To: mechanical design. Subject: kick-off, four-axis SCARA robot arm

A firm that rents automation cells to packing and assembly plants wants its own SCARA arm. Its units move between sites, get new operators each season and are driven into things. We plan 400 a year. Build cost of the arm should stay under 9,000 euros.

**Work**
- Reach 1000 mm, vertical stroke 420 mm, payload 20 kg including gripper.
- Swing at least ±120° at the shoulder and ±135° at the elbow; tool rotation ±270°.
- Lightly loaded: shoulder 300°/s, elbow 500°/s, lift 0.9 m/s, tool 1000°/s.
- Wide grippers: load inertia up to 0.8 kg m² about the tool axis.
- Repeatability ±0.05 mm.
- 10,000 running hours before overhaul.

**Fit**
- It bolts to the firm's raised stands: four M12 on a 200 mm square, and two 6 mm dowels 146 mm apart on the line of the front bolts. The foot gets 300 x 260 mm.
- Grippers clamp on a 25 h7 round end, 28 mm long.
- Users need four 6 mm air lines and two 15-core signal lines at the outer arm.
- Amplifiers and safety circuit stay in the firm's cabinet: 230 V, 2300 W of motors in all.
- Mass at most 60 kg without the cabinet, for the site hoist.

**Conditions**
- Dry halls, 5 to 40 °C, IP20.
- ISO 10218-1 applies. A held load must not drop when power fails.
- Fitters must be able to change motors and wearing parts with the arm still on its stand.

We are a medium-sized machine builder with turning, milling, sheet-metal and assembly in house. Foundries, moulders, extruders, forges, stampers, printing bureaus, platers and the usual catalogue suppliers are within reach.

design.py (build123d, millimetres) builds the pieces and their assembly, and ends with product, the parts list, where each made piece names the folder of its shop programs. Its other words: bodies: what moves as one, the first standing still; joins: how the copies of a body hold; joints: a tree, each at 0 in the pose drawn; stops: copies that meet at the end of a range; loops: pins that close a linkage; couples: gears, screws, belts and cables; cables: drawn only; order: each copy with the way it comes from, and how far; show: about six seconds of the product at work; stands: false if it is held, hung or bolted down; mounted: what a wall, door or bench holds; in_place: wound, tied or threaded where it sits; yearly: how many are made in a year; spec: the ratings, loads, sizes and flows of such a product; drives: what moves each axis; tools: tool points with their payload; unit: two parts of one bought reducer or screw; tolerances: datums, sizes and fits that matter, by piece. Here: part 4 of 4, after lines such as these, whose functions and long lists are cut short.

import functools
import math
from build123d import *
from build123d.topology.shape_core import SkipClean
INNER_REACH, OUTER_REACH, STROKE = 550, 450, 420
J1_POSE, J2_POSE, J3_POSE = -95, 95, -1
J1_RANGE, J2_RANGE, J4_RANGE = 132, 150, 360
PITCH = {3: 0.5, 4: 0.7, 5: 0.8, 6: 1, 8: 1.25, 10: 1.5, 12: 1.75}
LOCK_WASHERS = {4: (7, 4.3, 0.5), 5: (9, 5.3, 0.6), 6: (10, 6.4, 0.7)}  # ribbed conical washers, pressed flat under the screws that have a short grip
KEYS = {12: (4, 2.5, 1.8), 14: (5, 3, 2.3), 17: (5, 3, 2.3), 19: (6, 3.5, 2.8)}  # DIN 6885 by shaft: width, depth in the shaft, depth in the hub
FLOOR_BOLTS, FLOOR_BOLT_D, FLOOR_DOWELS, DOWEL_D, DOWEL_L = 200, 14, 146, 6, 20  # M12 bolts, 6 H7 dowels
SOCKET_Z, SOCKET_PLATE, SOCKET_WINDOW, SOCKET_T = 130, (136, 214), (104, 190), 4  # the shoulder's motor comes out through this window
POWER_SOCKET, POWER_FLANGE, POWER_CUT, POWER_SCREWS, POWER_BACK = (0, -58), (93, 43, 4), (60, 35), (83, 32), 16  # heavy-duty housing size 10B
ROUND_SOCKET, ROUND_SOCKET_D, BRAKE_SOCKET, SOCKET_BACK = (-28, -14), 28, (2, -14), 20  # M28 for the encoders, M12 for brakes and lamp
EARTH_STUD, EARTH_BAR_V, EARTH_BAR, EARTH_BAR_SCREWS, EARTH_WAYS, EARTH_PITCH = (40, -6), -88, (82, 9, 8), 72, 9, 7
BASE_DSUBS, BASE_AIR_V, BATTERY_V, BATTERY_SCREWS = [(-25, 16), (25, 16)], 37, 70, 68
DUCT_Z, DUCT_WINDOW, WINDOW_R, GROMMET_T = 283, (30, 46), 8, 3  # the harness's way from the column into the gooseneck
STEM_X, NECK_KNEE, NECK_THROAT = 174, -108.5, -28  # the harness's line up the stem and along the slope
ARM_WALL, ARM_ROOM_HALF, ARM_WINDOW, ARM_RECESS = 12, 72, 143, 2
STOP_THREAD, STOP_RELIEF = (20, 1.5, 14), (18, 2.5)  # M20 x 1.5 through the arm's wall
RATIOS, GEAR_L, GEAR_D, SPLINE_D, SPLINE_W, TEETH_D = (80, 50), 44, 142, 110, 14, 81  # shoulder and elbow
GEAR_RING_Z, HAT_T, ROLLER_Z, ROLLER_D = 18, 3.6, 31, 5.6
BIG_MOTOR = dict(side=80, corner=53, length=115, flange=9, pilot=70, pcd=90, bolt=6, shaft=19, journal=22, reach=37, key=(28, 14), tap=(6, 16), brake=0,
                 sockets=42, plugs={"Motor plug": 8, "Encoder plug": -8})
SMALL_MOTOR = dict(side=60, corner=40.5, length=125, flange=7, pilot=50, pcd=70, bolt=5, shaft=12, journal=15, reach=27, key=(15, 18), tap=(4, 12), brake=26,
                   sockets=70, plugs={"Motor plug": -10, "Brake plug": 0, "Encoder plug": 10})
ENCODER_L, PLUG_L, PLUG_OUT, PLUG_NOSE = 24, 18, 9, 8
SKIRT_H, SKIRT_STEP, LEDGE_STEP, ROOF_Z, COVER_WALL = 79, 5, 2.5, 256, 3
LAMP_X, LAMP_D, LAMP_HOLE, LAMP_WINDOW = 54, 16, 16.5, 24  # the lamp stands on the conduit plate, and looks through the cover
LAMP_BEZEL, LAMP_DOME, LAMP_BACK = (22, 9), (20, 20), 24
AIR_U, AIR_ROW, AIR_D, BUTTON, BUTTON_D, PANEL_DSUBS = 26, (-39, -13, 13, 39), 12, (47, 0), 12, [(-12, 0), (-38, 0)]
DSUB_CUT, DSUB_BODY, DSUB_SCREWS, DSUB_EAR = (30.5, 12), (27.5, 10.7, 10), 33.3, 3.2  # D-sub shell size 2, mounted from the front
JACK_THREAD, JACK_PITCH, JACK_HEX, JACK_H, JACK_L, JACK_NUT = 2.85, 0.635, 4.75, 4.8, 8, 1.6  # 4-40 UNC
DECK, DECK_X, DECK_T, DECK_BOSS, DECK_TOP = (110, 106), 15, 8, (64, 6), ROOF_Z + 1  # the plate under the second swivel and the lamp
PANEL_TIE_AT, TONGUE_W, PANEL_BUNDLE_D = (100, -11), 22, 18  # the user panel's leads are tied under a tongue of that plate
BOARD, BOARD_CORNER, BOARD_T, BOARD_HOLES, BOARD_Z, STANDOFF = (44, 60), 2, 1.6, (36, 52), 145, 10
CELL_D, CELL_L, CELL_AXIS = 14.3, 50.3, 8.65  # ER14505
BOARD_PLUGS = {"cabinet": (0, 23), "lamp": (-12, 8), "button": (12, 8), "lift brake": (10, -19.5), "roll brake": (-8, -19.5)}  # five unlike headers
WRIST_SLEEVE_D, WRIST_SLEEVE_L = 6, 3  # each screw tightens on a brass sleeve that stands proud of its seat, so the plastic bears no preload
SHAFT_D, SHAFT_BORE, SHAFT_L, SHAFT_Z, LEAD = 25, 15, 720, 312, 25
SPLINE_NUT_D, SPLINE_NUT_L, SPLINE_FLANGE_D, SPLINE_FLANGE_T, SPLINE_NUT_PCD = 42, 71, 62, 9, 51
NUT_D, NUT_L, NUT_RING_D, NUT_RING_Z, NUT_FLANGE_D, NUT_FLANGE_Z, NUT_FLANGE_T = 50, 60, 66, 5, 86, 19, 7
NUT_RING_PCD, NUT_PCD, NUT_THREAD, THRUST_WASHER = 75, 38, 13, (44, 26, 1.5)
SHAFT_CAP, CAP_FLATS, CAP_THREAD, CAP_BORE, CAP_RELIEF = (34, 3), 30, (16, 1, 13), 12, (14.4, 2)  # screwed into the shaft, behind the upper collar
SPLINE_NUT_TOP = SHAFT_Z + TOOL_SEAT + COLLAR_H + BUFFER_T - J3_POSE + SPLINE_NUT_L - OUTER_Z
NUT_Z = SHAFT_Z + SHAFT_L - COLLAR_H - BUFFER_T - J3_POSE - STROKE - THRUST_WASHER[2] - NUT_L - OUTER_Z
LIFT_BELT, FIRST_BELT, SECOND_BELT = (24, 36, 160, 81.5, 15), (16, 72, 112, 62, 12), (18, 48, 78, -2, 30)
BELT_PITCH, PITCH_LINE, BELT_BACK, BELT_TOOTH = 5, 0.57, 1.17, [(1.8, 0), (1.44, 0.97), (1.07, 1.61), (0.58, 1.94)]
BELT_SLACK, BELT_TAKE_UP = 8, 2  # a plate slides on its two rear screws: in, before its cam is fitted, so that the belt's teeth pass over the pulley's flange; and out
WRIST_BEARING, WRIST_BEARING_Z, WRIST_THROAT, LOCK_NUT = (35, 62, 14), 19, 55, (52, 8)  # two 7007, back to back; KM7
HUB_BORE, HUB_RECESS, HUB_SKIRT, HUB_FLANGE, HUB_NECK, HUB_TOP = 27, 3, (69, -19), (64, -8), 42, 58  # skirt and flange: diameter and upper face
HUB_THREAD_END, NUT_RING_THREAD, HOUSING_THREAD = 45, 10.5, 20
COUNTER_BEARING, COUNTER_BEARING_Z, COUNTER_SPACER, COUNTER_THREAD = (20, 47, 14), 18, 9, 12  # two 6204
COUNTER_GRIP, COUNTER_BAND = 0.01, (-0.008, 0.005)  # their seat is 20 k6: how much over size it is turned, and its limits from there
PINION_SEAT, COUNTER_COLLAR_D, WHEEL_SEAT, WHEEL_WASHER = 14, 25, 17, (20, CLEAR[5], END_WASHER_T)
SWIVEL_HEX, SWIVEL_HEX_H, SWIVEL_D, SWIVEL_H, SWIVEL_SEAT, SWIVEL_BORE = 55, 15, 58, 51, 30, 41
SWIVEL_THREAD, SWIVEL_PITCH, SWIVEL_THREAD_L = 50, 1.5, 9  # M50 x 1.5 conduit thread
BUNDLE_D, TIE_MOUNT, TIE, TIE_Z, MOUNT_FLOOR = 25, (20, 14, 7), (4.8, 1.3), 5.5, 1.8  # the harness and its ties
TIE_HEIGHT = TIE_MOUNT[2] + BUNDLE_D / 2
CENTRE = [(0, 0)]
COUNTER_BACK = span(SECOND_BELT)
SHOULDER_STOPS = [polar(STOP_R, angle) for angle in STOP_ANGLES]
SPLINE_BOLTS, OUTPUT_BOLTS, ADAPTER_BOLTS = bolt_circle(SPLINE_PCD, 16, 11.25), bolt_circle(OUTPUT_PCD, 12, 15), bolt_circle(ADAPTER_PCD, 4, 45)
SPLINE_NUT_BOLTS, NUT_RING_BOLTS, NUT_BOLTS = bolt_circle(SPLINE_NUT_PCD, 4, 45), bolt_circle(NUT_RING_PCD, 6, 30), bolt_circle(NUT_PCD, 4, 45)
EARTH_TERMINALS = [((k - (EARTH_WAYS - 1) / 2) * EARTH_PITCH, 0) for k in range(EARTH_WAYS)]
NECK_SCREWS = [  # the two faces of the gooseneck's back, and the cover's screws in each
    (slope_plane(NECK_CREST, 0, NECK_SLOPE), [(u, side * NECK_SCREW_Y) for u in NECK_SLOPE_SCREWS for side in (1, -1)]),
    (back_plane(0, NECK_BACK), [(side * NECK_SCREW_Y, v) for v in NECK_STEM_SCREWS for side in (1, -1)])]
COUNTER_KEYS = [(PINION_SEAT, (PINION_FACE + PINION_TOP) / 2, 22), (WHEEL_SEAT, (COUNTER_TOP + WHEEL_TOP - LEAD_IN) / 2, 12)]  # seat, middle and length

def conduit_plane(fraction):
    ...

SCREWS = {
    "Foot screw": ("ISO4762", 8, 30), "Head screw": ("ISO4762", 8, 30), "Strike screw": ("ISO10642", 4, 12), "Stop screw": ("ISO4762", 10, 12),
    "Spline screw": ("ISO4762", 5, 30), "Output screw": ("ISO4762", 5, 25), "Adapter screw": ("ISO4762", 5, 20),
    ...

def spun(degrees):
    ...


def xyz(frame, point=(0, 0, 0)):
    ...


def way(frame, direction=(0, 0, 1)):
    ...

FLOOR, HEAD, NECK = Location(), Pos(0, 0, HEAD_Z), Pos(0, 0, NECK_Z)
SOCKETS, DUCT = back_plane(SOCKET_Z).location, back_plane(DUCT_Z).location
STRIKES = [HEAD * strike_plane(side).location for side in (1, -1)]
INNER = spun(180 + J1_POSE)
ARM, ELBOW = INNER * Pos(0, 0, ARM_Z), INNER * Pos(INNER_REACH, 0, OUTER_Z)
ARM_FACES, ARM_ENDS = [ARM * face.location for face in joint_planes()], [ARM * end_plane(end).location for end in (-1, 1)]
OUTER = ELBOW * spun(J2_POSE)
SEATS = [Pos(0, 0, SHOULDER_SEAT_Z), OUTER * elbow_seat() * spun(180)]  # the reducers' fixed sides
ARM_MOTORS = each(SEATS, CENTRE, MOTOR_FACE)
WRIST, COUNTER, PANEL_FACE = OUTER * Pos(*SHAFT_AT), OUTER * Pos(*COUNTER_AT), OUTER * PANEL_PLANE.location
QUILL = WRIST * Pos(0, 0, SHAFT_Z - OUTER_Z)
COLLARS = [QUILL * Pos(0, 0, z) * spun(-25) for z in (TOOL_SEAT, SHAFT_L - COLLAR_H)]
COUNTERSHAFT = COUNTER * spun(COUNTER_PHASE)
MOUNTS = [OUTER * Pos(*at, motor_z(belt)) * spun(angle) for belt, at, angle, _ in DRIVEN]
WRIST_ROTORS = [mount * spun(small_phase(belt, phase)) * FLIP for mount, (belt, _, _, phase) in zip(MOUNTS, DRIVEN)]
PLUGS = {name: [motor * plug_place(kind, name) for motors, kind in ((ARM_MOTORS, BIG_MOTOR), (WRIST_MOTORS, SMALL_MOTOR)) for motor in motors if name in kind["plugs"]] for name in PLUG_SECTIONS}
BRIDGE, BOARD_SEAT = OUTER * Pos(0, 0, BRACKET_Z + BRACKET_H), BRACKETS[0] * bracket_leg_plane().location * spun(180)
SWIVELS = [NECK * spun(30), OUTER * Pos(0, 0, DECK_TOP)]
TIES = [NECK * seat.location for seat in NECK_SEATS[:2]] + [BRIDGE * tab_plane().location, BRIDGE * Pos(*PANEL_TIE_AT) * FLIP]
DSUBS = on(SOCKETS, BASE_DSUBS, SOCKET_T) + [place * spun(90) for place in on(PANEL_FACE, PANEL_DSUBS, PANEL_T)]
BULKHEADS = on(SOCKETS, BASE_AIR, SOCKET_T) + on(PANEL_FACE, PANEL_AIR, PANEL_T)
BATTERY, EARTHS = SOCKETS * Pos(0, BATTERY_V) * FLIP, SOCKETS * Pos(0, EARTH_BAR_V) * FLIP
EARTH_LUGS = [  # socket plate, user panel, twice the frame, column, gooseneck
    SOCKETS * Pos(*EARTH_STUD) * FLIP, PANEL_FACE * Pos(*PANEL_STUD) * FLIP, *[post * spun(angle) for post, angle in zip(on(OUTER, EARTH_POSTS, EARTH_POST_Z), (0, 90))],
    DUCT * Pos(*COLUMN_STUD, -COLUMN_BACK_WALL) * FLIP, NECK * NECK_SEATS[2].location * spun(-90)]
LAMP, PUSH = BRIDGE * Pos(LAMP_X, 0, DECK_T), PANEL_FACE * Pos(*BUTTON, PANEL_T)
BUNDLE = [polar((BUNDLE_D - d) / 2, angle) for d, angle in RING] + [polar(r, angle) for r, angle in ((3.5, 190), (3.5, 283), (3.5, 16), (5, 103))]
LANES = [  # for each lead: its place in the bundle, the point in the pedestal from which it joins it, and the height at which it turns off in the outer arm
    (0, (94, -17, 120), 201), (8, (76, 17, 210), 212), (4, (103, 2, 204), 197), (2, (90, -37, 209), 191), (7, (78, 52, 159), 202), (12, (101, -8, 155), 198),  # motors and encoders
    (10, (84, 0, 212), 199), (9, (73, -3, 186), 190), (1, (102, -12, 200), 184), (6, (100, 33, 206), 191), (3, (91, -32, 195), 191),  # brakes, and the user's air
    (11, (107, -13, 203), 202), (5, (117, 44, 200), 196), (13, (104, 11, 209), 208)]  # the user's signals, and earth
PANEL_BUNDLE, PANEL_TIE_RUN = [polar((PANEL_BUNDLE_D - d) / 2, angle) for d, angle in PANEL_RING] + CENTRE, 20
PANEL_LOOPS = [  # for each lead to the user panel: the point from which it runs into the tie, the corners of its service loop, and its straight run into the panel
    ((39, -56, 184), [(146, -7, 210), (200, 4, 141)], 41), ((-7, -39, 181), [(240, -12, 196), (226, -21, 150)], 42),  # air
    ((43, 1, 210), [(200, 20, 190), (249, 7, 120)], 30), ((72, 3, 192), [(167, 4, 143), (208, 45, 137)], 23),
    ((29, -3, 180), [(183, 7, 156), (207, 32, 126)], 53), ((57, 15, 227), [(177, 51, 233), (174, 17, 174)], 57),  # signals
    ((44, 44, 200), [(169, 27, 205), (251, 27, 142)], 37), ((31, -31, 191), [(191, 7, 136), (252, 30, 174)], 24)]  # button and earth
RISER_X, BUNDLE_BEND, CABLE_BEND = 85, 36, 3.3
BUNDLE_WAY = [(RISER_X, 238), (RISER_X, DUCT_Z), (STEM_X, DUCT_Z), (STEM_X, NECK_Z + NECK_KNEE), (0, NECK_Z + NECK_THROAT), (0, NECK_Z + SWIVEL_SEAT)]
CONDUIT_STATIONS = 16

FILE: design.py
def rounded(body, points, radii):
    """A cable's stations along straight runs with round corners."""
    points = [Vector(*p) for p in points]
    runs = [(q - p).normalized() for p, q in zip(points, points[1:])]
    stations = [(points[0], runs[0])]
    for corner, before, after, radius in zip(points[1:], runs, runs[1:], radii):
        half = math.radians(before.get_angle(after)) / 2
        if half > 0.06:
            middle = corner + (after - before).normalized() * radius * (1 / math.cos(half) - 1)
            stations += [(corner - before * radius * math.tan(half), before), (middle, (before + after).normalized()), (corner + after * radius * math.tan(half), after)]
    return [[body, [round(v, 2) for v in point], [round(v, 4) for v in run]] for point, run in stations + [(points[-1], runs[-1])]]


def lead(body, d, points, finish="black rubber"):
    return {"d": d, "finish": finish, "through": rounded(body, points, [CABLE_BEND * d] * len(points))}


def harness_lead(k, d, start, tail, finish="black rubber"):
    """From a socket up the pedestal and the gooseneck, through the conduit, and along tail in the outer arm. It lies untwisted when both arms stand at zero."""
    slot, gather, fan = LANES[k]
    a, b = BUNDLE[slot]
    line = [Vector(x, b, z) for x, z in BUNDLE_WAY]
    sides = [Vector(run.Z, 0, -run.X) for run in ((q - p).normalized() for p, q in zip(line, line[1:]))]
    pairs = list(zip(sides[:1] + sides, sides + sides[-1:]))
    lane = [p + (s + t) * a / (1 + s.dot(t)) for p, (s, t) in zip(line, pairs)]
    radii = [BUNDLE_BEND - math.copysign(1, s.cross(t).Y) * a for s, t in pairs[1:]]
    base = rounded("pedestal", [start, (gather[0], *start[1:]), gather, *lane], [CABLE_BEND * d] * 3 + radii)
    shares = [k / CONDUIT_STATIONS for k in range(1, CONDUIT_STATIONS + 1)]
    planes = [INNER * conduit_plane(share).location * spun(share * (J1_POSE - J2_POSE) - J1_POSE - 180) for share in shares]
    arch = [["conduit", xyz(plane, (a, b, 0)), way(plane)] for plane in planes]
    return {"d": d, "finish": finish, "through": base + arch + lead("outer arm", d, [xyz(OUTER, (a, -b, z)) for z in (DECK_TOP, fan)] + tail)["through"]}


def into_plug(plug, rise):
    """The last run of a lead, straight into a motor's plug."""
    return [xyz(plug, (0, 0, PLUG_L + rise)), xyz(plug, (0, 0, PLUG_L))]


def motor_lead(k, d, start, plug, rise, *points):
    return harness_lead(k, d, start, [xyz(OUTER, point) for point in points] + into_plug(plug, rise))


def power_pin(u, v=6, inward=0):
    return xyz(SOCKETS * Pos(*POWER_SOCKET), (u, v, SOCKET_T - POWER_BACK - inward))


def encoder_pin(u, v, inward=0):
    return xyz(SOCKETS * Pos(*ROUND_SOCKET), (u, v, SOCKET_T - SOCKET_BACK - inward))


def into_bar(k, rise):
    return [xyz(EARTHS, (*EARTH_TERMINALS[k], EARTH_BAR[2] + out)) for out in (rise, 0)]


def motor_earth(k):
    """The earth core leaves its motor lead behind the socket."""
    return lead("pedestal", 2.5, [power_pin(EARTH_TERMINALS[k][0], 2, 1.5), *into_bar(k, 12)], "green plastic")


def board_pad(name, out=0):
    return xyz(BOARD_SEAT, (*BOARD_PLUGS[name], STANDOFF + BOARD_T + out))


def from_board(name, out, *points):
    """The first run of a lead from the brake board, and on through points of the outer arm."""
    return [board_pad(name), board_pad(name, out), *[xyz(OUTER, point) for point in points]]


def service_loop(k):
    """Through the tie under the conduit plate's tongue, and on in a loop that lets the panel lift 120, and is too short to reach a belt."""
    (a, b), (before, loop, _) = PANEL_BUNDLE[k], PANEL_LOOPS[k]
    tied = [xyz(TIES[3], (side * PANEL_TIE_RUN, -a, TIE_MOUNT[2] + PANEL_BUNDLE_D / 2 - b)) for side in (-1, 1)]
    return [xyz(OUTER, before), *tied, *[xyz(OUTER, point) for point in loop]]


def to_panel(k, fitting, back):
    return service_loop(k) + [xyz(fitting, (0, 0, -back - out)) for out in (PANEL_LOOPS[k][2], 0)]


def air_tube(k):
    return harness_lead(7 + k, 6, xyz(BULKHEADS[k], (0, 0, -20)), to_panel(k, BULKHEADS[4 + k], 20), "blue plastic")


def signal_lead(k):
    return harness_lead(11 + k, 5, xyz(DSUBS[k], (0, 0, -DSUB_BODY[2])), to_panel(4 + k, DSUBS[2 + k], DSUB_BODY[2]), "grey plastic")


def battery_lead(side, finish):
    tab, out = side * (CELL_L / 2 + 1.5), 27 + 1.5 * side
    down = [(tab, 0, CELL_AXIS + 2.6), (tab, 0, out), (-55, 18, out), (-55, BATTERY_V - ROUND_SOCKET[1] - 2 * side, out)]
    return lead("pedestal", 2, [*[xyz(BATTERY, p) for p in down], encoder_pin(-11, 2 * side, out - 16), encoder_pin(-11, 2 * side)], finish)


def into_lug(k, rise):
    """The last run of an earth lead: toward the face that the lug lies on, and into its barrel."""
    return [xyz(EARTH_LUGS[k], p) for p in ((0, 28, rise), (0, 28, 2), (0, 14.5, 2))]


def shoulder_lead(d, start, plug):
    return lead("pedestal", d, [start, (plug.position.X, start[1], start[2]), *into_plug(plug, 12)])


# Supply rails, all from the cabinet and fused there; each amplifier trips when its motor is overloaded. No plug goes into another's socket, at the base, at a motor or on the brake board:
#   power socket, 12 of 18 poles: servo amplifiers 1 and 2, 3 x 230 V, 4.8 A rated, held to 9.9 and 11.3 A for their reducers -> J1 and J2 motors, 4 x 1.5 mm2
#     servo amplifiers 3 and 4, 3 x 230 V, 2.8 A rated and 8.5 A peak (J4 held to 5.6 A, for its second belt) -> J3 and J4 motors, 4 x 0.75 mm2
#   round socket, 16 of 18 poles: 5 V, 0.2 A from each amplifier, with its serial line -> four absolute encoders; the 3.6 V primary cell, spliced in behind it, keeps their turn counts through their blocking diodes
#   brake socket, 5 poles: 24 V, 2 A, two brake outputs of 0.3 A and the lamp output -> brake board -> both brakes, lamp and release button
#   protective earth, the power socket's own contact -> earth bar -> four motors, socket plate, column, gooseneck, and the outer arm's frame and from there the user panel,
#     all masked from paint, with a lock washer on each lug; serrated washers bond the gooseneck's cover
# The stop button is in the cabinet's circuit, category 1: the amplifiers brake all axes to a standstill, then both brakes close, and the torque is taken off through two channels.
# On a fault or a power cut both brake outputs drop, and relays short the windings of J1, J2 and J3, which brake dynamically. J4's are left open and its brake closes late,
# so that brake and motor never add: the brake alone puts 18 N m, 470 N, through the second belt. The wrist takes a load of 1 kg m2 at most.
# The shoulder's post stops about 300 J before the arm reaches the gooseneck, and is renewed after such a crash. The elbow's stops back up its software limits, and are for teach speed.
# The controller holds the lift's acceleration to what the shoulder's bearing allows, 580 N m: 7 m/s2 with 20 kg at full reach.
# User services: two 15-core signal leads between the D-subs, four 6 x 4 air tubes between the bulkheads.
# The harness is tied twice in the gooseneck and once under the conduit plate, with both arms at zero, and no pull reaches a plug. The user panel's leads are tied again under the plate's tongue.
# Over the metre between the gooseneck and the conduit plate the harness twists by 282 degrees either way at most; its leads are torsion cable for 360 degrees a metre.
POWER, ENCODERS = PLUGS["Motor plug"], PLUGS["Encoder plug"]
CABLES = [
    shoulder_lead(6.5, power_pin(EARTH_PITCH), POWER[0]),
    shoulder_lead(5, encoder_pin(0, -8), ENCODERS[0]),
    motor_lead(0, 6.5, power_pin(-3 * EARTH_PITCH), POWER[1], 12),
    motor_lead(1, 5, encoder_pin(-5, 5), ENCODERS[1], 12, (-43, -23, 170)),
    motor_lead(2, 6.5, power_pin(-EARTH_PITCH), POWER[2], 24),
    motor_lead(3, 5, encoder_pin(2, 7), ENCODERS[2], 21),
    motor_lead(4, 6.5, power_pin(3 * EARTH_PITCH), POWER[3], 25),
    motor_lead(5, 5, encoder_pin(8, 1), ENCODERS[3], 22),
    harness_lead(6, 5, xyz(SOCKETS, (*BRAKE_SOCKET, SOCKET_T - SOCKET_BACK)), from_board("cabinet", 20)[::-1], "grey plastic"),
    *[air_tube(k) for k in range(4)],
    *[signal_lead(k) for k in range(2)],
    harness_lead(13, 3, into_bar(6, 0)[0], [xyz(OUTER, (11, -19, 188)), *into_lug(2, 24)], "green plastic"),
    lead("outer arm", 3, from_board("lift brake", 19, (50, 35, 179)) + into_plug(PLUGS["Brake plug"][0], 12)),
    lead("outer arm", 3, from_board("roll brake", 24, (37, -6, 225), (67, -18, 208)) + into_plug(PLUGS["Brake plug"][1], 17)),
    lead("outer arm", 3, from_board("lamp", 18, (45, 8, 214)) + [xyz(LAMP, (0, 0, -LAMP_BACK - out)) for out in (8, 0)]),
    lead("outer arm", 3, from_board("button", 17) + to_panel(6, PUSH, 18)),
    lead("pedestal", 3, [power_pin(0, -8), power_pin(0, -8, 14), *into_bar(4, 18)], "green plastic"),
    *[motor_earth(k) for k in (1, 3, 5, 7)],
    lead("pedestal", 3, into_bar(8, 20)[::-1] + into_lug(0, 28), "green plastic"),
    lead("pedestal", 3, into_bar(0, 14)[::-1] + [(118, -63, 56), (118, -63, 215), *into_lug(4, 27)], "green plastic"),
    lead("pedestal", 3, into_bar(2, 26)[::-1] + [(106, -64, 50), (106, -64, 290), (112, 0, DUCT_Z + 18.5), (STEM_X - TIE_HEIGHT + 2, 0, DUCT_Z + 18.5), into_lug(5, 0)[2]], "green plastic"),
    lead("outer arm", 3, into_lug(3, 20)[::-1] + service_loop(7) + into_lug(1, PANEL_LOOPS[7][2]), "green plastic"),
    battery_lead(1, "red plastic"),
    battery_lead(-1, "black plastic"),
]


# ---------------------------------------------------------------- the product

WHITE, TEAL, BRIGHT, DARK = "#f2f2f2 paint", "#1fb0b0 plastic", "chrome", "blackened steel"
REDUCERS = [f"strain wave reducer, hat type unit 32, {ratio} to 1, {rated} N m, with crossed roller bearing and Oldham coupling" for ratio, rated in zip(RATIOS, (118, 76))]
GEAR_PARTS = {  # material, grams, threads as size, from, to and places
    "Circular spline": ("ductile iron", 430, None),
    "Roller inner ring": ("bearing steel 100Cr6", 640, (5, SPLINE_W, SPLINE_W + 12, SPLINE_BOLTS)),
    "Roller outer ring": ("bearing steel 100Cr6", 1020, (5, GEAR_L - HAT_T, GEAR_L - HAT_T - 15, OUTPUT_BOLTS)),
    "Flexspline": ("alloy steel 42CrMo4", 270, None),
    "Wave generator": ("bearing steel 100Cr6", 340, None),
    "Oldham disc": ("alloy steel 42CrMo4", 30, None),
    "Oldham hub": ("alloy steel 42CrMo4", 90, None)}
ARM_MOTOR = "AC servo motor 80 mm, 230 V 750 W, 2.39 N m, with 23-bit absolute encoder"
WRIST_MOTOR = "AC servo motor 60 mm, 230 V 400 W, 1.27 N m, 12 mm shaft, with 24 V spring brake of 1.5 N m and 23-bit absolute encoder"
SCREW_SPLINE = "ball screw spline 25 x 25, 720 long, bore 15, one end tapped M16 x 1, with rotary screw nut and flanged spline nut"
SWIVEL = "swivel fitting for 55 mm corrugated conduit, M50 x 1.5"
CABLE_TIE = "cable tie 4.8 x 200, polyamide"
ANGULAR = "angular contact ball bearing 7007, 35 x 62 x 14, sealed"
UP, DOWN = [0, 0, 1], [0, 0, -1]


def made(name, material, finish, **words):
    return {name: {"folder": name.lower().replace(" ", "_"), "material": material, "finish": finish, **words}}


def bought(name, sold_as, material, finish, grams, threads=(), **words):
    return {name: {"bought": sold_as, "material": material, "finish": finish, "grams": grams, **({"threads": threads} if threads else {}), **words}}


def thread(d, z0, z1, points=CENTRE, pitch=None, male=False):
    return [{"male": male, "d": d, "pitch": pitch or PITCH[d], "from": xyz(FLOOR, (*p, z0)), "to": xyz(FLOOR, (*p, z1))} for p in points]


def belt(name, drive):
    return bought(name, f"timing belt round-tooth 5 mm, high torque, {drive[4]} wide, endless, {drive[2] * BELT_PITCH} long, {drive[2]} teeth", "rubber CR", "black rubber", round(0.02 * drive[2] * drive[4]))


def pulley(name, drive, bore, material, finish, grams, more=""):
    return bought(name, f"timing pulley HTD 5M, {drive[0]} teeth, {drive[4]} mm belt, flanged, bore {bore}, keyway{more}", material, finish, grams)


def gear_part(k, name):
    """The two reducers differ in their ratio; the shoulder's parts say so in their names."""
    return name if k == 2 else "Shoulder " + (name if name.startswith("Oldham") else name.lower())


def gear(k, *names):
    return [gear_part(k, name) + "-1" for name in names]


def reducer(k):
    return {name: entry for part, (material, grams, taps) in GEAR_PARTS.items()
            for name, entry in bought(gear_part(k, part), REDUCERS[k - 1], material, "steel", grams, thread(*taps) if taps else ()).items()}


def key(name, shaft, length):
    w = KEYS[shaft][0]
    return bought(name, f"parallel key DIN6885 A {w} x {w} x {length}, steel C45", "steel C45", "steel", round(w * w * length * 0.0073, 1))


def lock_washer(name, size, finish, grams):
    return bought(name, "serrated conical lock washer M{}, {} x {} x {}".format(size, *LOCK_WASHERS[size]), "spring steel", finish, grams)


def nth(name, first, last=None):
    return [f"{name}-{k}" for k in range(first, (last or first) + 1)]


def these(k, *names, **counts):
    """The copies of the k-th of several like units: one of each name, and so many of each counted piece."""
    return [f"{name}-{k}" for name in names] + [copy for name, n in counts.items() for copy in nth(name.replace("_", " "), n * (k - 1) + 1, n * k)]


def put(copies, direction, travel):
    return {"put": copies if isinstance(copies, list) else [copies], "from": direction, "travel": travel}


def first(*copies):
    return {"put": list(copies)}


def against(direction):
    return [-v for v in direction]


def arm_drive(k):
    """The steps that give a housing its reducer and its motor."""
    out, back = way(SEATS[k - 1]), against(way(SEATS[k - 1]))
    return [
        put(these(k, "Seat O-ring"), out, 60),
        put(gear(k, "Circular spline", "Roller inner ring", "Roller outer ring", "Flexspline"), out, 60),
        put(these(k, Spline_screw=16), back, 60),
        {"group": f"arm motor {k}", "steps": [
            first(*these(k, "Motor adapter")),
            put(these(k, "Lip seal", "Adapter O-ring"), out, 30),
            put(these(k, "Arm motor case", "Arm motor stator", "Arm motor rotor", "Arm motor encoder"), back, 50),
            put(these(k, Arm_motor_screw=4), back, 130),
            put(these(k, "Cam key"), way(SEATS[k - 1], (1, 0, 0)), 10),
            put(gear(k, "Wave generator", "Oldham disc", "Oldham hub"), out, 30),
            put(these(k, "Cam washer"), out, 10),
            put(these(k, "Cam lock washer"), out, 10),
            put(these(k, "Cam screw"), out, 25)]},
        put(f"@arm motor {k}", back, 80),
        put(these(k, Adapter_screw=4), back, 40),
        put(these(k, "Motor plug", "Encoder plug"), back, 20),
        put(these(k, "Output O-ring"), out, 10)]


def belt_drive(k, wheel, screws):
    """The steps that put a wrist motor on its plate and on the frame."""
    return [
        {"group": f"wrist motor {k}", "steps": [
            first(*these(k, "Motor plate")),
            put(these(k, "Wrist motor case", "Wrist motor stator", "Wrist motor rotor", "Wrist motor brake", "Wrist motor encoder"), UP, 40),
            put(these(k, Wrist_motor_screw=4), UP, 135),
            put(these(k, "Pulley key"), way(WRIST_ROTORS[k - 1], (1, 0, 0)), 10),
            put(wheel, DOWN, 40),
            put(these(k, "Pulley washer"), DOWN, 10),
            put(these(k, "Pulley lock washer"), DOWN, 10),
            put(these(k, "Pulley screw"), DOWN, 20)]},
        # The plate comes down at the inner end of its slots. The slack belt is lifted over the pulley's flange, the plate is drawn back, and only then the cam goes into its track.
        {"put": [f"@wrist motor {k}"], "path": [xyz(Rot(*MOUNTS[k - 1].orientation), (BELT_SLACK, 0, 0)), [0, 0, 80]]},
        put(these(k, Tension_washer=2), UP, 10),
        put(screws[:2], UP, 40),
        put(these(k, "Tension cam"), UP, 10),
        put(screws[2:], UP, 40),
        put(these(k, "Brake plug") + these(k + 2, "Motor plug", "Encoder plug"), UP, 20)]


def rotor_body(k):
    return gear(k, "Wave generator", "Oldham disc", "Oldham hub") + these(k, "Arm motor rotor", "Cam key", "Cam washer", "Cam lock washer", "Cam screw")


def swivel(k):
    return put(these(k, "Swivel base", "Swivel sleeve"), UP, 20)


def both(*names):
    return these(1, *names) + these(2, *names)


def hinge(name, parent, body, frame, **words):
    return {"name": name, "type": "hinge", "on": parent, "moves": body, "at": xyz(frame), "axis": UP, **words}


BACK, SLOPE, NECK_UP = [1, 0, 0], way(PANEL_FACE), way(NECK_SCREWS[0][0].location)
COLLAR_WAYS = [way(collar, (0, 1, 0)) for collar in COLLARS]

product = {
    "name": "Four-axis SCARA robot, 1000 mm, 20 kg",
    "yearly": 400,
    "pieces": {
        **made("Foot plate", "aluminium 6061-T6", WHITE),
        **made("Column", "aluminium 6063-T6", WHITE),
        **made("Pedestal head", "aluminium 6061-T6", WHITE),
        **made("Strike plate", "mild steel S235", WHITE),
        **made("Socket plate", "mild steel S235", WHITE),
        **made("Duct grommet", "rubber NBR", "black rubber"),
        **made("Gooseneck", "aluminium A356", WHITE),
        **made("Gooseneck cover", "steel DC01", WHITE),
        **made("Motor adapter", "aluminium 6061-T6", "aluminium"),
        **made("Cam washer", "mild steel S235", "zinc steel"),
        **made("Inner arm", "aluminium 6063-T6", WHITE, threads=thread(STOP_THREAD[0], 0, ARM_WALL, SHOULDER_STOPS, STOP_THREAD[1])),
        **made("End plate", "aluminium 5052-H32", WHITE),
        **made("Lid", "aluminium 5052-H32", WHITE),
        **made("Shoulder buffer", "rubber NBR", "black rubber"),
        **made("Outer arm frame", "aluminium A356", WHITE),
        **made("Spline hub", "alloy steel 42CrMo4", DARK, threads=thread(WRIST_BEARING[0], HUB_TOP, HUB_THREAD_END, pitch=1.5, male=True)),
        **made("Nut housing", "aluminium 6061-T6", "aluminium"),
        **made("Nut pulley", "aluminium 6061-T6", "aluminium"),
        **made("Stop collar", "stainless steel 303", BRIGHT),
        **made("Stop buffer", "rubber NBR", "black rubber"),
        **made("Countershaft", "steel C45", "steel"),
        **made("Counter housing", "aluminium 6061-T6", "aluminium"),
        **made("Inner spacer", "steel C45", "steel"),
        **made("Outer spacer", "steel C45", "steel"),
        **made("Counter pulley", "aluminium 7075-T6", "aluminium"),
        **made("Motor plate", "mild steel S235", "zinc steel"),
        **made("Harness bracket", "mild steel S235", "zinc steel"),
        **made("Conduit plate", "aluminium 6061-T6", WHITE),
        **made("Brake board", "FR4", "green plastic"),
        **made("Arm cover", "PC-ABS", "#f2f2f2 plastic"),
        **made("Wrist cover", "PC-ABS", TEAL),
        **made("User panel", "mild steel S235", WHITE),
        **made("Stop post", "steel C45", "zinc steel", threads=thread(STOP_THREAD[0], -STOP_THREAD[2], -STOP_RELIEF[1], pitch=STOP_THREAD[1], male=True)),
        **made("Elbow buffer", "rubber NBR", "#dcdcdc plastic"),
        **made("Pulley flange", "steel DC01", "zinc steel"),
        **made("Shaft cap", "stainless steel 303", BRIGHT, threads=thread(CAP_THREAD[0], -CAP_THREAD[2], -CAP_RELIEF[1], pitch=CAP_THREAD[1], male=True)),
        **made("Motor spacer", "aluminium 6061-T6", "aluminium"),
        **made("Tension cam", "stainless steel 303", "steel"),
        **made("Tie bracket", "mild steel S235", "zinc steel"),
        **made("Swivel adapter", "aluminium 6061-T6", "aluminium"),
        **made("Hub pulley", "aluminium 6061-T6", "aluminium"),
        **made("Pulley washer", "spring steel", DARK),
        **made("Pinion washer", "spring steel", DARK),
        **made("Wheel washer", "spring steel", DARK),

        **reducer(1), **reducer(2),
        **bought("Arm motor case", ARM_MOTOR, "aluminium 6063-T6", "black paint", 700),
        **bought("Arm motor stator", ARM_MOTOR, "electrical steel M270-35A", "copper", 900),
        **bought("Arm motor rotor", ARM_MOTOR, "steel C45", "steel", 700, thread(6, BIG_MOTOR["reach"], BIG_MOTOR["reach"] - BIG_MOTOR["tap"][1])),
        **bought("Arm motor encoder", ARM_MOTOR, "PA6-GF30", "black plastic", 100),
        **bought("Wrist motor case", WRIST_MOTOR, "aluminium 6063-T6", "black paint", 420),
        **bought("Wrist motor stator", WRIST_MOTOR, "electrical steel M270-35A", "copper", 480),
        **bought("Wrist motor rotor", WRIST_MOTOR, "steel C45", "steel", 380, thread(4, SMALL_MOTOR["reach"], SMALL_MOTOR["reach"] - SMALL_MOTOR["tap"][1])),
        **bought("Wrist motor brake", WRIST_MOTOR, "mild steel S235", DARK, 260),
        **bought("Wrist motor encoder", WRIST_MOTOR, "PA6-GF30", "black plastic", 60),
        **bought("Motor plug", "keyed servo motor power plug, 4 poles, 250 V 15 A", "PA6-GF30", "black plastic", 4),
        **bought("Encoder plug", "keyed servo motor encoder plug, 7 poles, 5 V", "PA6-GF30", "black plastic", 4),
        **bought("Brake plug", "keyed servo motor brake plug, 2 poles, 24 V 1 A", "PA6-GF30", "black plastic", 3),

        **bought("Shaft", SCREW_SPLINE, "bearing steel 100Cr6", BRIGHT, 1680, thread(CAP_THREAD[0], SHAFT_L, SHAFT_L - CAP_THREAD[2] - 2, pitch=CAP_THREAD[1])),
        **bought("Spline nut", SCREW_SPLINE, "bearing steel 100Cr6", BRIGHT, 560),
        **bought("Screw nut", SCREW_SPLINE, "bearing steel 100Cr6", "steel", 620, thread(6, 0, NUT_THREAD, NUT_BOLTS)),
        **bought("Screw nut ring", SCREW_SPLINE, "bearing steel 100Cr6", "steel", 340),
        **bought("Wrist bearing inner", ANGULAR, "bearing steel 100Cr6", "steel", 50),
        **bought("Wrist bearing outer", ANGULAR, "bearing steel 100Cr6", "steel", 100),
        **bought("Lock nut", "bearing lock nut KM7, M35 x 1.5, self-locking", "steel C45", DARK, 60, thread(WRIST_BEARING[0], 0, LOCK_NUT[1], pitch=1.5)),
        "Counter bearing inner": {"bought": "BEARING 6204"},
        "Counter bearing outer": {"bought": "BEARING 6204"},
        **bought("Circlip", "bore circlip DIN 472 47 x 1.75, groove 49.5 x 1.85", "spring steel", DARK, 7.5, flexible=True),
        **bought("Shim", "shim ring DIN 988 50 x 62 x 0.5", "steel DC01", "steel", 4),
        **bought("Thrust washer", "thrust washer ISO 6525, steel lined with PTFE, 26 x 44 x 1.5", "steel DC01", "steel", 11),
        **belt("Lift belt", LIFT_BELT), **belt("First roll belt", FIRST_BELT), **belt("Second roll belt", SECOND_BELT),
        **pulley("Lift pulley", LIFT_BELT, SMALL_MOTOR["shaft"], "aluminium 6061-T6", "aluminium", 52),
        **pulley("Roll pulley", FIRST_BELT, SMALL_MOTOR["shaft"], "steel C45", DARK, 57),
        **pulley("Counter pinion", SECOND_BELT, PINION_SEAT, "steel C45", DARK, 97, ", counterbored"),
        **key("Cam key", BIG_MOTOR["shaft"], BIG_MOTOR["key"][1]), **key("Pulley key", SMALL_MOTOR["shaft"], SMALL_MOTOR["key"][1]),
        **key("Pinion key", PINION_SEAT, COUNTER_KEYS[0][2]), **key("Wheel key", WHEEL_SEAT, COUNTER_KEYS[1][2]),
        **bought("Lip seal", "rotary shaft seal 22 x 35 x 7, type A, nbr", "rubber NBR", "black rubber", 6),
        "Seat O-ring": {"bought": "ORING 86x1.5"},
        "Output O-ring": {"bought": "ORING 118x2"},
        "Adapter O-ring": {"bought": "ORING 79x2"},

        **bought("Conduit", "corrugated conduit 55 x 48, polyamide", "PA6", "black plastic", 230),
        **bought("Swivel base", SWIVEL, "aluminium 6061-T6", BRIGHT, 35, thread(SWIVEL_THREAD, SWIVEL_HEX_H, SWIVEL_HEX_H - SWIVEL_THREAD_L, pitch=SWIVEL_PITCH, male=True)),
        **bought("Swivel sleeve", SWIVEL, "aluminium 6061-T6", BRIGHT, 40),
        **bought("Tie mount", "cable tie mount, screw fixing M4, for ties to 5 mm", "PA6", "black plastic", 2),
        **bought("Cable tie", CABLE_TIE, "PA6", "black plastic", 1, flexible=True),
        **bought("Panel cable tie", CABLE_TIE, "PA6", "black plastic", 1, flexible=True),
        **bought("Panel insert", "flanged heat-set insert M3, knurled, for a 4 mm hole", "brass C360", "brass", 0.3, thread(3, COVER_WALL, -0.8)),
        **bought("Power socket", "heavy-duty bulkhead socket size 10B, 18 poles and earth, 500 V 16 A, crimp contacts", "aluminium A380", "grey paint", 150),
        **bought("Round socket", "circular panel socket M28 x 1, keyed, 18 poles, 60 V 5 A, crimp contacts", "zinc", "zinc steel", 60, thread(ROUND_SOCKET_D, 0, -SOCKET_BACK, pitch=1, male=True)),
        **bought("Brake socket", "panel socket M12 x 1, A-coded, 5 poles, 60 V 4 A, crimp contacts", "brass C360", "zinc steel", 20, thread(AIR_D, 0, -SOCKET_BACK, pitch=1, male=True)),
        **bought("Earth bar", "earth terminal bar, brass, 9 ways for 6 mm2", "brass C360", "brass", 42),
        **bought("Socket nut", "hex lock nut M28x1, 32 across flats, 4 high", "brass C360", "zinc steel", 9, thread(ROUND_SOCKET_D, 0, 4, pitch=1)),
        **bought("D-sub socket", "D-sub socket, 15 poles, crimp contacts", "PBT-GF30", "zinc steel", 9),
        **bought("Jack post", "D-sub jack post 4-40 UNC, stud 8 long", "brass C360", "zinc steel", 1, thread(JACK_THREAD, 0, -JACK_L, pitch=JACK_PITCH, male=True)),
        **bought("Jack nut", "small pattern hex nut 4-40 UNC", "brass C360", "zinc steel", 0.2, thread(JACK_THREAD, 0, JACK_NUT, pitch=JACK_PITCH)),
        **bought("Air bulkhead", "push-in bulkhead union for 6 mm tube, M12 x 1, 10 bar", "brass C360", "aluminium", 18, thread(AIR_D, 0, -18, pitch=1, male=True)),
        **bought("Panel nut", "thin panel nut M12x1, hexagon 14, 2 thick, brass", "brass C360", "brass", 1, thread(AIR_D, 0, 2, pitch=1)),
        **bought("Release button", "panel push button 12 mm, momentary, 24 V 2 A", "stainless steel 304", "aluminium", 8, thread(BUTTON_D, 0, -14, pitch=1, male=True)),
        **bought("Lamp", "signal lamp 16 mm, dome, 24 V 20 mA", "PC", "white plastic", 10, thread(LAMP_D, 0, -16, pitch=1, male=True)),
        **bought("Lamp nut", "thin panel nut M16x1, hexagon 19, 2.5 thick, brass", "brass C360", "brass", 2.4, thread(LAMP_D, 0, 2.5, pitch=1)),
        **bought("Battery holder", "holder for one AA cell, with lugs", "PP", "black plastic", 5),
        **bought("Cell", "lithium thionyl chloride primary cell ER14505, 3.6 V", "stainless steel 304", "purple plastic", 18),
        **bought("Earth lug", "ring terminal M4, 2.5 mm2", "copper", "zinc steel", 1),
        **bought("Standoff", "brass spacer pillar M3 x 10, tapped through", "brass C360", "brass", 1.7, thread(3, 0, STANDOFF / 2) + thread(3, STANDOFF, STANDOFF / 2)),
        **bought("Tooth washer", "serrated lock washer DIN 6798 A, M4", "spring steel", "zinc steel", 0.2),
        **lock_washer("Crest lock washer", 4, WHITE, 0.1), **lock_washer("Arm lock washer", 5, WHITE, 0.2),
        **lock_washer("Bracket lock washer", 5, DARK, 0.2), **lock_washer("Cam lock washer", 6, DARK, 0.25),
        **lock_washer("Pulley lock washer", 4, DARK, 0.1), **lock_washer("Wheel lock washer", 5, DARK, 0.2),
        **lock_washer("Earth lock washer", 4, "zinc steel", 0.1),
        **bought("Wrist cover sleeve", f"compression limiter for M4, knurled, heat-set, for a {WRIST_SLEEVE_D} mm hole, {WRIST_SLEEVE_L} long", "brass C360", "brass", 0.3),
        "Tension washer": {"bought": "ISO7089 M5"},
        "Cover washer": {"bought": "ISO7089 M4", "finish": WHITE},
        "Earth nut": {"bought": "ISO4032 M4"},
        "Dowel": {"bought": f"ISO2338 {DOWEL_D}x{DOWEL_L}"},
        **{name: {"bought": f"{standard} M{size}x{length}"} for name, (standard, size, length) in SCREWS.items()},
        **{name: {"bought": "{} M{}x{}".format(*SCREWS[name]), "finish": WHITE} for name in ("End plate screw", "Lid screw", "Stop screw", "Strike screw", "Cover screw", "Panel screw", "Crest screw")},
        **{name: {"bought": "{} M{}x{}".format(*SCREWS[name]), "finish": "zinc steel"} for name in ("Earth screw", "Bond screw")},
        "Wrist cover screw": {"bought": "{} M{}x{}".format(*SCREWS["Wrist cover screw"]), "finish": TEAL.replace("plastic", "paint")},
    },
    "bodies": {
        "pedestal": ["Foot plate-1"],
        "shoulder rotor": rotor_body(1),
        "inner arm": [*these(1, "Inner arm", "Stop post", "Shoulder buffer"), *gear(1, "Roller outer ring", "Flexspline"), *gear(2, "Roller outer ring", "Flexspline"),
                      *both("Output O-ring", "End plate", "Lid", "Stop screw"), *nth("Output screw", 1, 24), *nth("End plate screw", 1, 8), *nth("Lid screw", 1, 8), *nth("Arm lock washer", 1, 16)],
        "outer arm": ["Outer arm frame-1", *gear(2, "Circular spline", "Roller inner ring"),
                      *these(2, "Seat O-ring", "Motor adapter", "Adapter O-ring", "Lip seal", "Arm motor case", "Arm motor stator", "Arm motor encoder", "Swivel adapter", "Swivel base", "Earth nut",
                             Spline_screw=16, Adapter_screw=4, Arm_motor_screw=4, Jack_post=4, Jack_nut=4, Air_bulkhead=4, Panel_nut=5),
                      *these(1, "Nut housing", "Shim", "Screw nut ring", "Counter housing", "Outer spacer", "Circlip", "Conduit plate", "Tie bracket", "Brake board", "Arm cover", "Wrist cover", "User panel",
                             "Release button", "Lamp", "Lamp nut", "Lift belt", "First roll belt", "Second roll belt", Housing_screw=4, Nut_ring_screw=6, Motor_spacer=3, Tension_washer=7, Tension_screw=6,
                             Lift_plate_screw=3, Wrist_motor_screw=8, Bracket_screw=8, Bracket_lock_washer=8, Standoff=4, Cover_washer=4, Cover_screw=4,
                             Wrist_cover_screw=3, Wrist_cover_sleeve=3, Panel_screw=4, Panel_insert=4),
                      *both("Elbow buffer", "Wrist bearing outer", "Counter bearing outer", "Motor plate", "Tension cam", "Wrist motor case", "Wrist motor stator", "Wrist motor brake", "Wrist motor encoder",
                            "Brake plug", "Harness bracket", "Tab screw"),
                      *nth("Motor plug", 2, 4), *nth("Encoder plug", 2, 4), *nth("D-sub socket", 3, 4), *nth("Small screw", 3, 10), *nth("Earth lug", 2, 4), *nth("Earth screw", 2, 4),
                      *nth("Earth lock washer", 2, 4), *nth("Tie mount", 3, 4), *nth("Tie screw", 3, 4), "Cable tie-3", "Panel cable tie-1", *nth("Tooth washer", 7, 8)],
        "elbow rotor": rotor_body(2),
        "spline": [*these(1, "Spline hub", "Hub pulley", "Lock nut", "Spline nut", Hub_screw=4, Spline_nut_screw=4), *both("Wrist bearing inner")],
        "quill": ["Shaft-1", "Shaft cap-1", *both("Stop collar", "Collar screw", "Stop buffer")],
        "screw nut": these(1, "Screw nut", "Thrust washer", "Nut pulley", "Pulley flange", Nut_pulley_screw=4),
        "countershaft": [*these(1, "Countershaft", "Inner spacer", "Pinion key", "Wheel key", "Counter pulley", "Counter pinion", "Pinion washer", "Wheel washer"), *both("Counter bearing inner", "Wheel lock washer", "Wheel screw")],
        "lift rotor": [*these(1, "Wrist motor rotor", "Pulley key", "Pulley washer", "Pulley lock washer", "Pulley screw"), "Lift pulley-1"],
        "roll rotor": [*these(2, "Wrist motor rotor", "Pulley key", "Pulley washer", "Pulley lock washer", "Pulley screw"), "Roll pulley-1"],
        "conduit": ["Conduit-1", *both("Swivel sleeve")],
    },
    "joins": [
        *[[dowel, "Column-1", "press"] for dowel in nth("Dowel", 1, 4)],  # each is also shut in by the foot or the head
        # A motor plug is pushed in and latched; the latch is not drawn
        *[[f"{plug}-{k}", case, "press"] for plug in BIG_MOTOR["plugs"] for k, case in enumerate(nth("Arm motor case", 1, 2) + nth("Wrist motor case", 1, 2), 1)],
        *[[*these(k, "Brake plug", "Wrist motor case"), "press"] for k in (1, 2)],
        *[[*these(k, "Lip seal", "Motor adapter"), "press"] for k in (1, 2)],
        *[[ring, "Countershaft-1", "press"] for ring in both("Counter bearing inner")],
        *[[f"Stop collar-{k}", "Shaft-1", "clamp"] for k in (1, 2)],
        *[[f"Stop buffer-{k}", "Shaft-1", "press"] for k in (1, 2)],
        *[["Conduit-1", f"Swivel sleeve-{k}", "press"] for k in (1, 2)],  # a clip in the sleeve locks in the conduit's ribs
        *[[insert, "Arm cover-1", "press"] for insert in nth("Panel insert", 1, 4)],  # pressed in hot
        *[[sleeve, "Wrist cover-1", "press"] for sleeve in nth("Wrist cover sleeve", 1, 3)],  # pressed in hot
        ["Duct grommet-1", "Column-1", "press"],
        ["Shoulder buffer-1", "Stop post-1", "press"],
        *[[pad, "Outer arm frame-1", "press"] for pad in both("Elbow buffer")],
        ["Swivel adapter-1", "Gooseneck-1", "press"],
        ["Swivel adapter-2", "Conduit plate-1", "press"],
        ["Thrust washer-1", "Screw nut-1", "glue"],  # its steel back; the buffer slides on the PTFE, so the nut can always back off
        *[[*these(k, "Cable tie", "Tie mount"), "tie"] for k in (1, 2, 3)],
        ["Panel cable tie-1", "Tie mount-4", "tie"],
        ["Cell-1", "Battery holder-1", "snap"],
    ],
    "joints": [
        hinge("shoulder", "pedestal", "inner arm", ARM, range=[-J1_RANGE - J1_POSE, J1_RANGE - J1_POSE]),
        hinge("elbow", "inner arm", "outer arm", OUTER, range=[-J2_RANGE - J2_POSE, J2_RANGE - J2_POSE]),
        hinge("roll", "outer arm", "spline", WRIST * Pos(0, 0, WRIST_BEARING_Z + WRIST_BEARING[2]), range=[-J4_RANGE, J4_RANGE]),
        {"name": "lift", "type": "slide", "on": "spline", "moves": "quill", "at": xyz(WRIST, (0, 0, SPLINE_NUT_TOP - SPLINE_NUT_L / 2)), "axis": UP, "range": [-STROKE - J3_POSE, -J3_POSE]},
        hinge("shoulder rotor", "pedestal", "shoulder rotor", ARM_MOTORS[0]),
        hinge("elbow rotor", "outer arm", "elbow rotor", ARM_MOTORS[1]),
        hinge("screw nut", "outer arm", "screw nut", WRIST * Pos(0, 0, NUT_Z + NUT_FLANGE_Z)),
        hinge("lift rotor", "outer arm", "lift rotor", MOUNTS[0]),
        hinge("countershaft", "outer arm", "countershaft", COUNTER * Pos(0, 0, COUNTER_BEARING_Z)),
        hinge("roll rotor", "outer arm", "roll rotor", MOUNTS[1]),
        hinge("conduit", "pedestal", "conduit", NECK * Pos(0, 0, SWIVEL_HEX_H)),
    ],
    "loops": [{"between": ["conduit", "outer arm"], "at": xyz(SWIVELS[1], (0, 0, SWIVEL_HEX_H)), "axis": UP}],
    "stops": [
        {"joint": "lift", "at": -J3_POSE, "between": ["Stop buffer-1", "Spline nut-1"]},
        {"joint": "lift", "at": -STROKE - J3_POSE, "between": ["Stop buffer-2", "Thrust washer-1"]},
    ],
    "couples": [
        {"follows": "shoulder rotor", "drive": "shoulder", "ratio": -RATIOS[0], "between": gear(1, "Wave generator", "Flexspline"), "unit": True},
        {"follows": "elbow rotor", "drive": "elbow", "ratio": RATIOS[1], "between": gear(2, "Wave generator", "Flexspline"), "unit": True},
        # The screw nut turns with the roll as well, one to one, and the controller adds that; a couple names one drive
        {"follows": "screw nut", "drive": "lift", "ratio": -360 / LEAD, "between": ["Screw nut-1", "Shaft-1"], "unit": True},
        {"follows": "lift rotor", "drive": "screw nut", "between": ["Lift pulley-1", "Nut pulley-1"], "belt": "Lift belt-1"},
        {"follows": "countershaft", "drive": "roll", "between": ["Counter pinion-1", "Hub pulley-1"], "belt": "Second roll belt-1"},
        {"follows": "roll rotor", "drive": "countershaft", "between": ["Roll pulley-1", "Counter pulley-1"], "belt": "First roll belt-1"},
    ],
    "drives": [
        {"joint": "shoulder", "by": ["Arm motor stator-1", "Arm motor rotor-1"], "rated": 118, "peak": 304, "speed": 360},
        {"joint": "elbow", "by": ["Arm motor stator-2", "Arm motor rotor-2"], "rated": 76, "peak": 216, "speed": 576},
        {"joint": "lift", "by": ["Wrist motor stator-1", "Wrist motor rotor-1"], "rated": 430, "peak": 1290, "speed": 1000, "brake": True, "with": "roll"},
        {"joint": "roll", "by": ["Wrist motor stator-2", "Wrist motor rotor-2"], "rated": 14, "peak": 28, "speed": 1200, "brake": True},  # the peak is 733 N in the second belt, which bears 850
    ],
    "tools": [{"on": "Shaft-1", "at": xyz(QUILL), "payload_kg": 20}],
    "cables": CABLES,
    "order": [
        {"group": "pedestal", "steps": [
            first("Column-1"),
            put("Earth lug-5", against(BACK), 10),
            put("Earth lock washer-5", against(BACK), 10),
            put("Earth screw-5", against(BACK), 15),
            put(nth("Dowel", 1, 2), DOWN, 20),
            put(nth("Dowel", 3, 4), UP, 20),
            put("Foot plate-1", DOWN, 20),
            put(nth("Foot screw", 1, 6), DOWN, 50)]},
        first("@pedestal"),
        {"group": "shoulder", "steps": [
            first("Pedestal head-1"),
            *[put(copies, way(STRIKES[k - 1]), 20) for k in (1, 2) for copies in (these(k, "Strike plate"), these(k, Strike_screw=2))],
            *arm_drive(1)]},
        put("@shoulder", UP, 200),
        put(nth("Head screw", 1, 6), UP, 40),
        {"group": "inner arm", "steps": [
            first("Inner arm-1"),
            put("Stop post-1", DOWN, 20),
            put("Shoulder buffer-1", DOWN, 30),
            put(both("Stop screw"), UP, 20),
            *[put(copies, way(ARM_ENDS[k - 1]), 20) for k in (1, 2) for copies in (these(k, "End plate"), these(k, Arm_lock_washer=4), these(k, End_plate_screw=4))]]},
        put("@inner arm", UP, 30),
        put(these(1, Output_screw=12), UP, 110),
        put("Lid-1", UP, 10),
        put(these(3, Arm_lock_washer=4), UP, 10),
        put(these(1, Lid_screw=4), UP, 20),
        {"group": "outer arm", "steps": [
            first("Outer arm frame-1"),
            put(both("Elbow buffer"), DOWN, 15),
            *arm_drive(2),
            *[put(these(k, "Wrist bearing inner", "Wrist bearing outer"), UP, 40) for k in (1, 2)],
            {"group": "hub", "steps": [
                first("Spline hub-1"),
                put("Hub pulley-1", UP, 80),
                put(nth("Hub screw", 1, 4), UP, 80)]},
            put("@hub", DOWN, 60),
            put("Shim-1", UP, 20),
            put("Lock nut-1", UP, 20),
            {"group": "countershaft", "steps": [
                first("Countershaft-1"),
                put("Counter housing-1", UP, 60),
                put(these(1, "Counter bearing inner", "Counter bearing outer"), UP, 60),
                put(["Inner spacer-1", "Outer spacer-1"], UP, 40),
                put(these(2, "Counter bearing inner", "Counter bearing outer"), UP, 40),
                put("Circlip-1", UP, 25),
                {"put": ["Wheel key-1"], "path": [xyz(Rot(*COUNTERSHAFT.orientation), (3, 0, 0)), [0, 0, 25]]},
                put("Pinion key-1", way(COUNTERSHAFT, (1, 0, 0)), 45)]},
            put("@countershaft", UP, 80),
            # The second belt can't pass the pinion's flanges once that is on its shaft: it is hung on the loose pinion, and both go up together, with the eccentric turned slack
            {"group": "pinion", "steps": [
                first("Second roll belt-1"),
                {"put": ["Counter pinion-1"], "path": [xyz(Rot(*OUTER.orientation), (COUNTER_BACK / 2, 0, 0)), [0, 0, 40]]}]},
            put("@pinion", DOWN, 45),
            put("Pinion washer-1", DOWN, 15),
            put("Wheel lock washer-1", DOWN, 15),
            put("Wheel screw-1", DOWN, 25),
            put(nth("Tension washer", 5, 7), UP, 10),
            put(nth("Tension screw", 4, 6), UP, 30),
            put("Counter pulley-1", UP, 30),
            put("Wheel washer-1", UP, 10),
            put("Wheel lock washer-2", UP, 10),
            put("Wheel screw-2", UP, 20),
            put("Nut housing-1", UP, 30),
            put(nth("Housing screw", 1, 4), UP, 90),
            # The other two belts are laid slack round their large pulleys; each motor is hooked into its belt, and pulled tight by its cam
            {"put": ["First roll belt-1"], "in_place": "wound"},
            {"put": ["Lift belt-1"], "in_place": "threaded"},
            # The spline nut never leaves the shaft: both go in from below. The screw nut is run on from above, off its transfer sleeve, and is bolted last, so that it lines up on the shaft.
            put(["Shaft-1", "Spline nut-1"], DOWN, 620),
            put(nth("Spline nut screw", 1, 4), DOWN, 30),
            {"group": "screw nut", "steps": [
                first("Screw nut-1", "Screw nut ring-1"),
                put("Thrust washer-1", UP, 10),
                put("Nut pulley-1", DOWN, 10),
                put("Pulley flange-1", DOWN, 10),
                put(nth("Nut pulley screw", 1, 4), DOWN, 40)]},
            put("@screw nut", UP, 540),
            put(nth("Nut ring screw", 1, 6), UP, 25),
            *belt_drive(2, "Roll pulley-1", nth("Tension screw", 1, 3)),
            put(nth("Motor spacer", 1, 3), UP, 30),
            *belt_drive(1, "Lift pulley-1", nth("Lift plate screw", 1, 3)),
            put(nth("Earth lug", 3, 4), UP, 10),
            put(nth("Earth lock washer", 3, 4), UP, 10),
            put(nth("Earth screw", 3, 4), UP, 15),
            {"group": "wrist cover", "steps": [
                first("Wrist cover-1"),
                put(nth("Wrist cover sleeve", 1, 3), UP, 10)]},
            put("@wrist cover", DOWN, 140),
            put(nth("Wrist cover screw", 1, 3), DOWN, 40),
            put("Stop buffer-1", DOWN, 50),
            put("Stop collar-1", DOWN, 50),
            put("Collar screw-1", COLLAR_WAYS[0], 25),
            {"group": "harness bridge", "steps": [
                first("Conduit plate-1"),
                put("Swivel adapter-2", UP, 20),
                swivel(2),
                put("Lamp-1", UP, 30),
                put("Lamp nut-1", DOWN, 30),
                put("Tie mount-4", DOWN, 10),
                put("Tie screw-4", DOWN, 15),
                put("Tie bracket-1", DOWN, 10),
                put(nth("Tooth washer", 7, 8), DOWN, 10),
                put(both("Tab screw"), DOWN, 15),
                put("Tie mount-3", way(TIES[2]), 10),
                put("Tie screw-3", way(TIES[2]), 15),
                put(both("Harness bracket"), DOWN, 10),
                put(nth("Bracket lock washer", 5, 8), DOWN, 10),
                put(nth("Bracket screw", 5, 8), DOWN, 15),
                put(nth("Standoff", 1, 4), way(BOARD_SEAT), 10),
                put(nth("Small screw", 3, 6), against(way(BOARD_SEAT)), 10),
                put("Brake board-1", way(BOARD_SEAT), 10),
                put(nth("Small screw", 7, 10), way(BOARD_SEAT), 10)]},  # the lamp is plugged into the board here, and stays so: the cover carries no lead
            put("@harness bridge", UP, 150),
            put(nth("Bracket lock washer", 1, 4), UP, 10),
            put(nth("Bracket screw", 1, 4), UP, 20)]},
        put("@outer arm", UP, 30),
        put(these(2, Output_screw=12), DOWN, 110),
        put("Lid-2", DOWN, 10),
        put(these(4, Arm_lock_washer=4), DOWN, 10),
        put(these(2, Lid_screw=4), DOWN, 20),
        put("Duct grommet-1", BACK, 15),
        {"group": "gooseneck", "steps": [
            first("Gooseneck-1"),
            put("Swivel adapter-1", UP, 20),
            swivel(1),
            *[put(these(k, name), way(TIES[k - 1]), 70) for k in (1, 2) for name in ("Tie mount", "Tie screw")],
            put("Earth lug-6", BACK, 60),
            put("Earth lock washer-6", BACK, 60),
            put("Bond screw-1", BACK, 60)]},
        put("@gooseneck", BACK, 20),
        put(nth("Gooseneck screw", 1, 4), BACK, 75),
        # The leads are plugged in the open outer arm and tied; their other ends, bare crimp contacts, go up through its swivel, and then through the cover and the conduit.
        {"put": ["Cable tie-3", "Panel cable tie-1"], "in_place": "tied"},
        {"group": "cover", "steps": [
            first("Arm cover-1"),
            put(nth("Panel insert", 1, 4), against(SLOPE), 10)]},
        put("@cover", UP, 600),
        put(nth("Cover washer", 1, 4), UP, 10),
        put(nth("Cover screw", 1, 4), UP, 20),
        put("Conduit-1", UP, 30),
        # They go on down the open gooseneck and out of the column's window, where the contacts click into their sockets.
        # Both arms are swung to their zero marks, and the leads are combed straight, before the gooseneck's ties are drawn tight.
        {"put": both("Cable tie"), "in_place": "tied"},
        {"group": "socket plate", "steps": [
            first("Socket plate-1"),
            put([*these(1, "Power socket", "Round socket", "Brake socket"), *both("D-sub socket"), *nth("Air bulkhead", 1, 4)], BACK, 30),
            put([*nth("Jack post", 1, 4), *nth("Socket screw", 7, 10), "Earth screw-1"], BACK, 15),
            put([*these(1, "Socket nut", "Battery holder", "Earth bar", "Earth lug"), *nth("Panel nut", 1, 5), *nth("Jack nut", 1, 4)], against(BACK), 25),
            put("Earth lock washer-1", against(BACK), 10),
            put([*both("Small screw"), *nth("Socket screw", 11, 12), "Earth nut-1"], against(BACK), 20),
            put("Cell-1", against(BACK), 20)]},
        put("@socket plate", BACK, 30),
        put(nth("Socket screw", 1, 6), BACK, 15),
        put("Gooseneck cover-1", BACK, 20),
        put(both("Crest lock washer", "Tooth washer"), NECK_UP, 10),
        put(both("Crest screw", "Sheet screw"), NECK_UP, 15),
        put(nth("Tooth washer", 3, 6), BACK, 10),
        put(nth("Sheet screw", 3, 6), BACK, 15),
        # The panel's leads are drawn out through the cover's window by their loops, and plugged before it goes on.
        {"group": "user panel", "steps": [
            first("User panel-1"),
            put([*nth("D-sub socket", 3, 4), *nth("Air bulkhead", 5, 8), "Release button-1"], SLOPE, 30),
            put([*nth("Jack post", 5, 8), "Earth screw-2"], SLOPE, 10),
            put([*nth("Panel nut", 6, 10), *nth("Jack nut", 5, 8), "Earth lug-2"], against(SLOPE), 25),
            put("Earth lock washer-2", against(SLOPE), 10),
            put("Earth nut-2", against(SLOPE), 10)]},
        put("@user panel", SLOPE, 40),
        put(nth("Panel screw", 1, 4), SLOPE, 15),
        put("Stop buffer-2", UP, 20),
        put("Stop collar-2", UP, 20),
        put("Shaft cap-1", UP, 20),
        put("Collar screw-2", COLLAR_WAYS[1], 25),
    ],
    "show": [
        {"move": {"lift": -260}, "seconds": 0.8},
        {"move": {"lift": -10}, "seconds": 0.7},
        {"move": {"shoulder": 140, "elbow": -160, "roll": 180}, "seconds": 1.6},
        {"move": {"lift": -260}, "seconds": 0.7},
        {"move": {"lift": 0}, "seconds": 0.7},
        {"move": {"shoulder": 0, "elbow": 0, "roll": 0}, "seconds": 1.5},
    ],
    "stands": False,
    "mounted": ["Foot plate-1"],
    "tolerances": {"Countershaft": {"features": [{"at": [(COUNTER_BEARING[0] + COUNTER_GRIP) / 2, 0, COUNTER_BEARING_Z + COUNTER_BEARING[2] / 2], "size": list(COUNTER_BAND)}]}},
    "spec": {"grams": 50000, "ip": 20, "volts": 230, "watts": 2300, "mates": [["Foot plate-1", f"holes {FLOOR_BOLTS}"]],
             "loads": [{"on": "Shaft-1", "newtons": 200, "way": DOWN, "at": xyz(QUILL)}]},
}
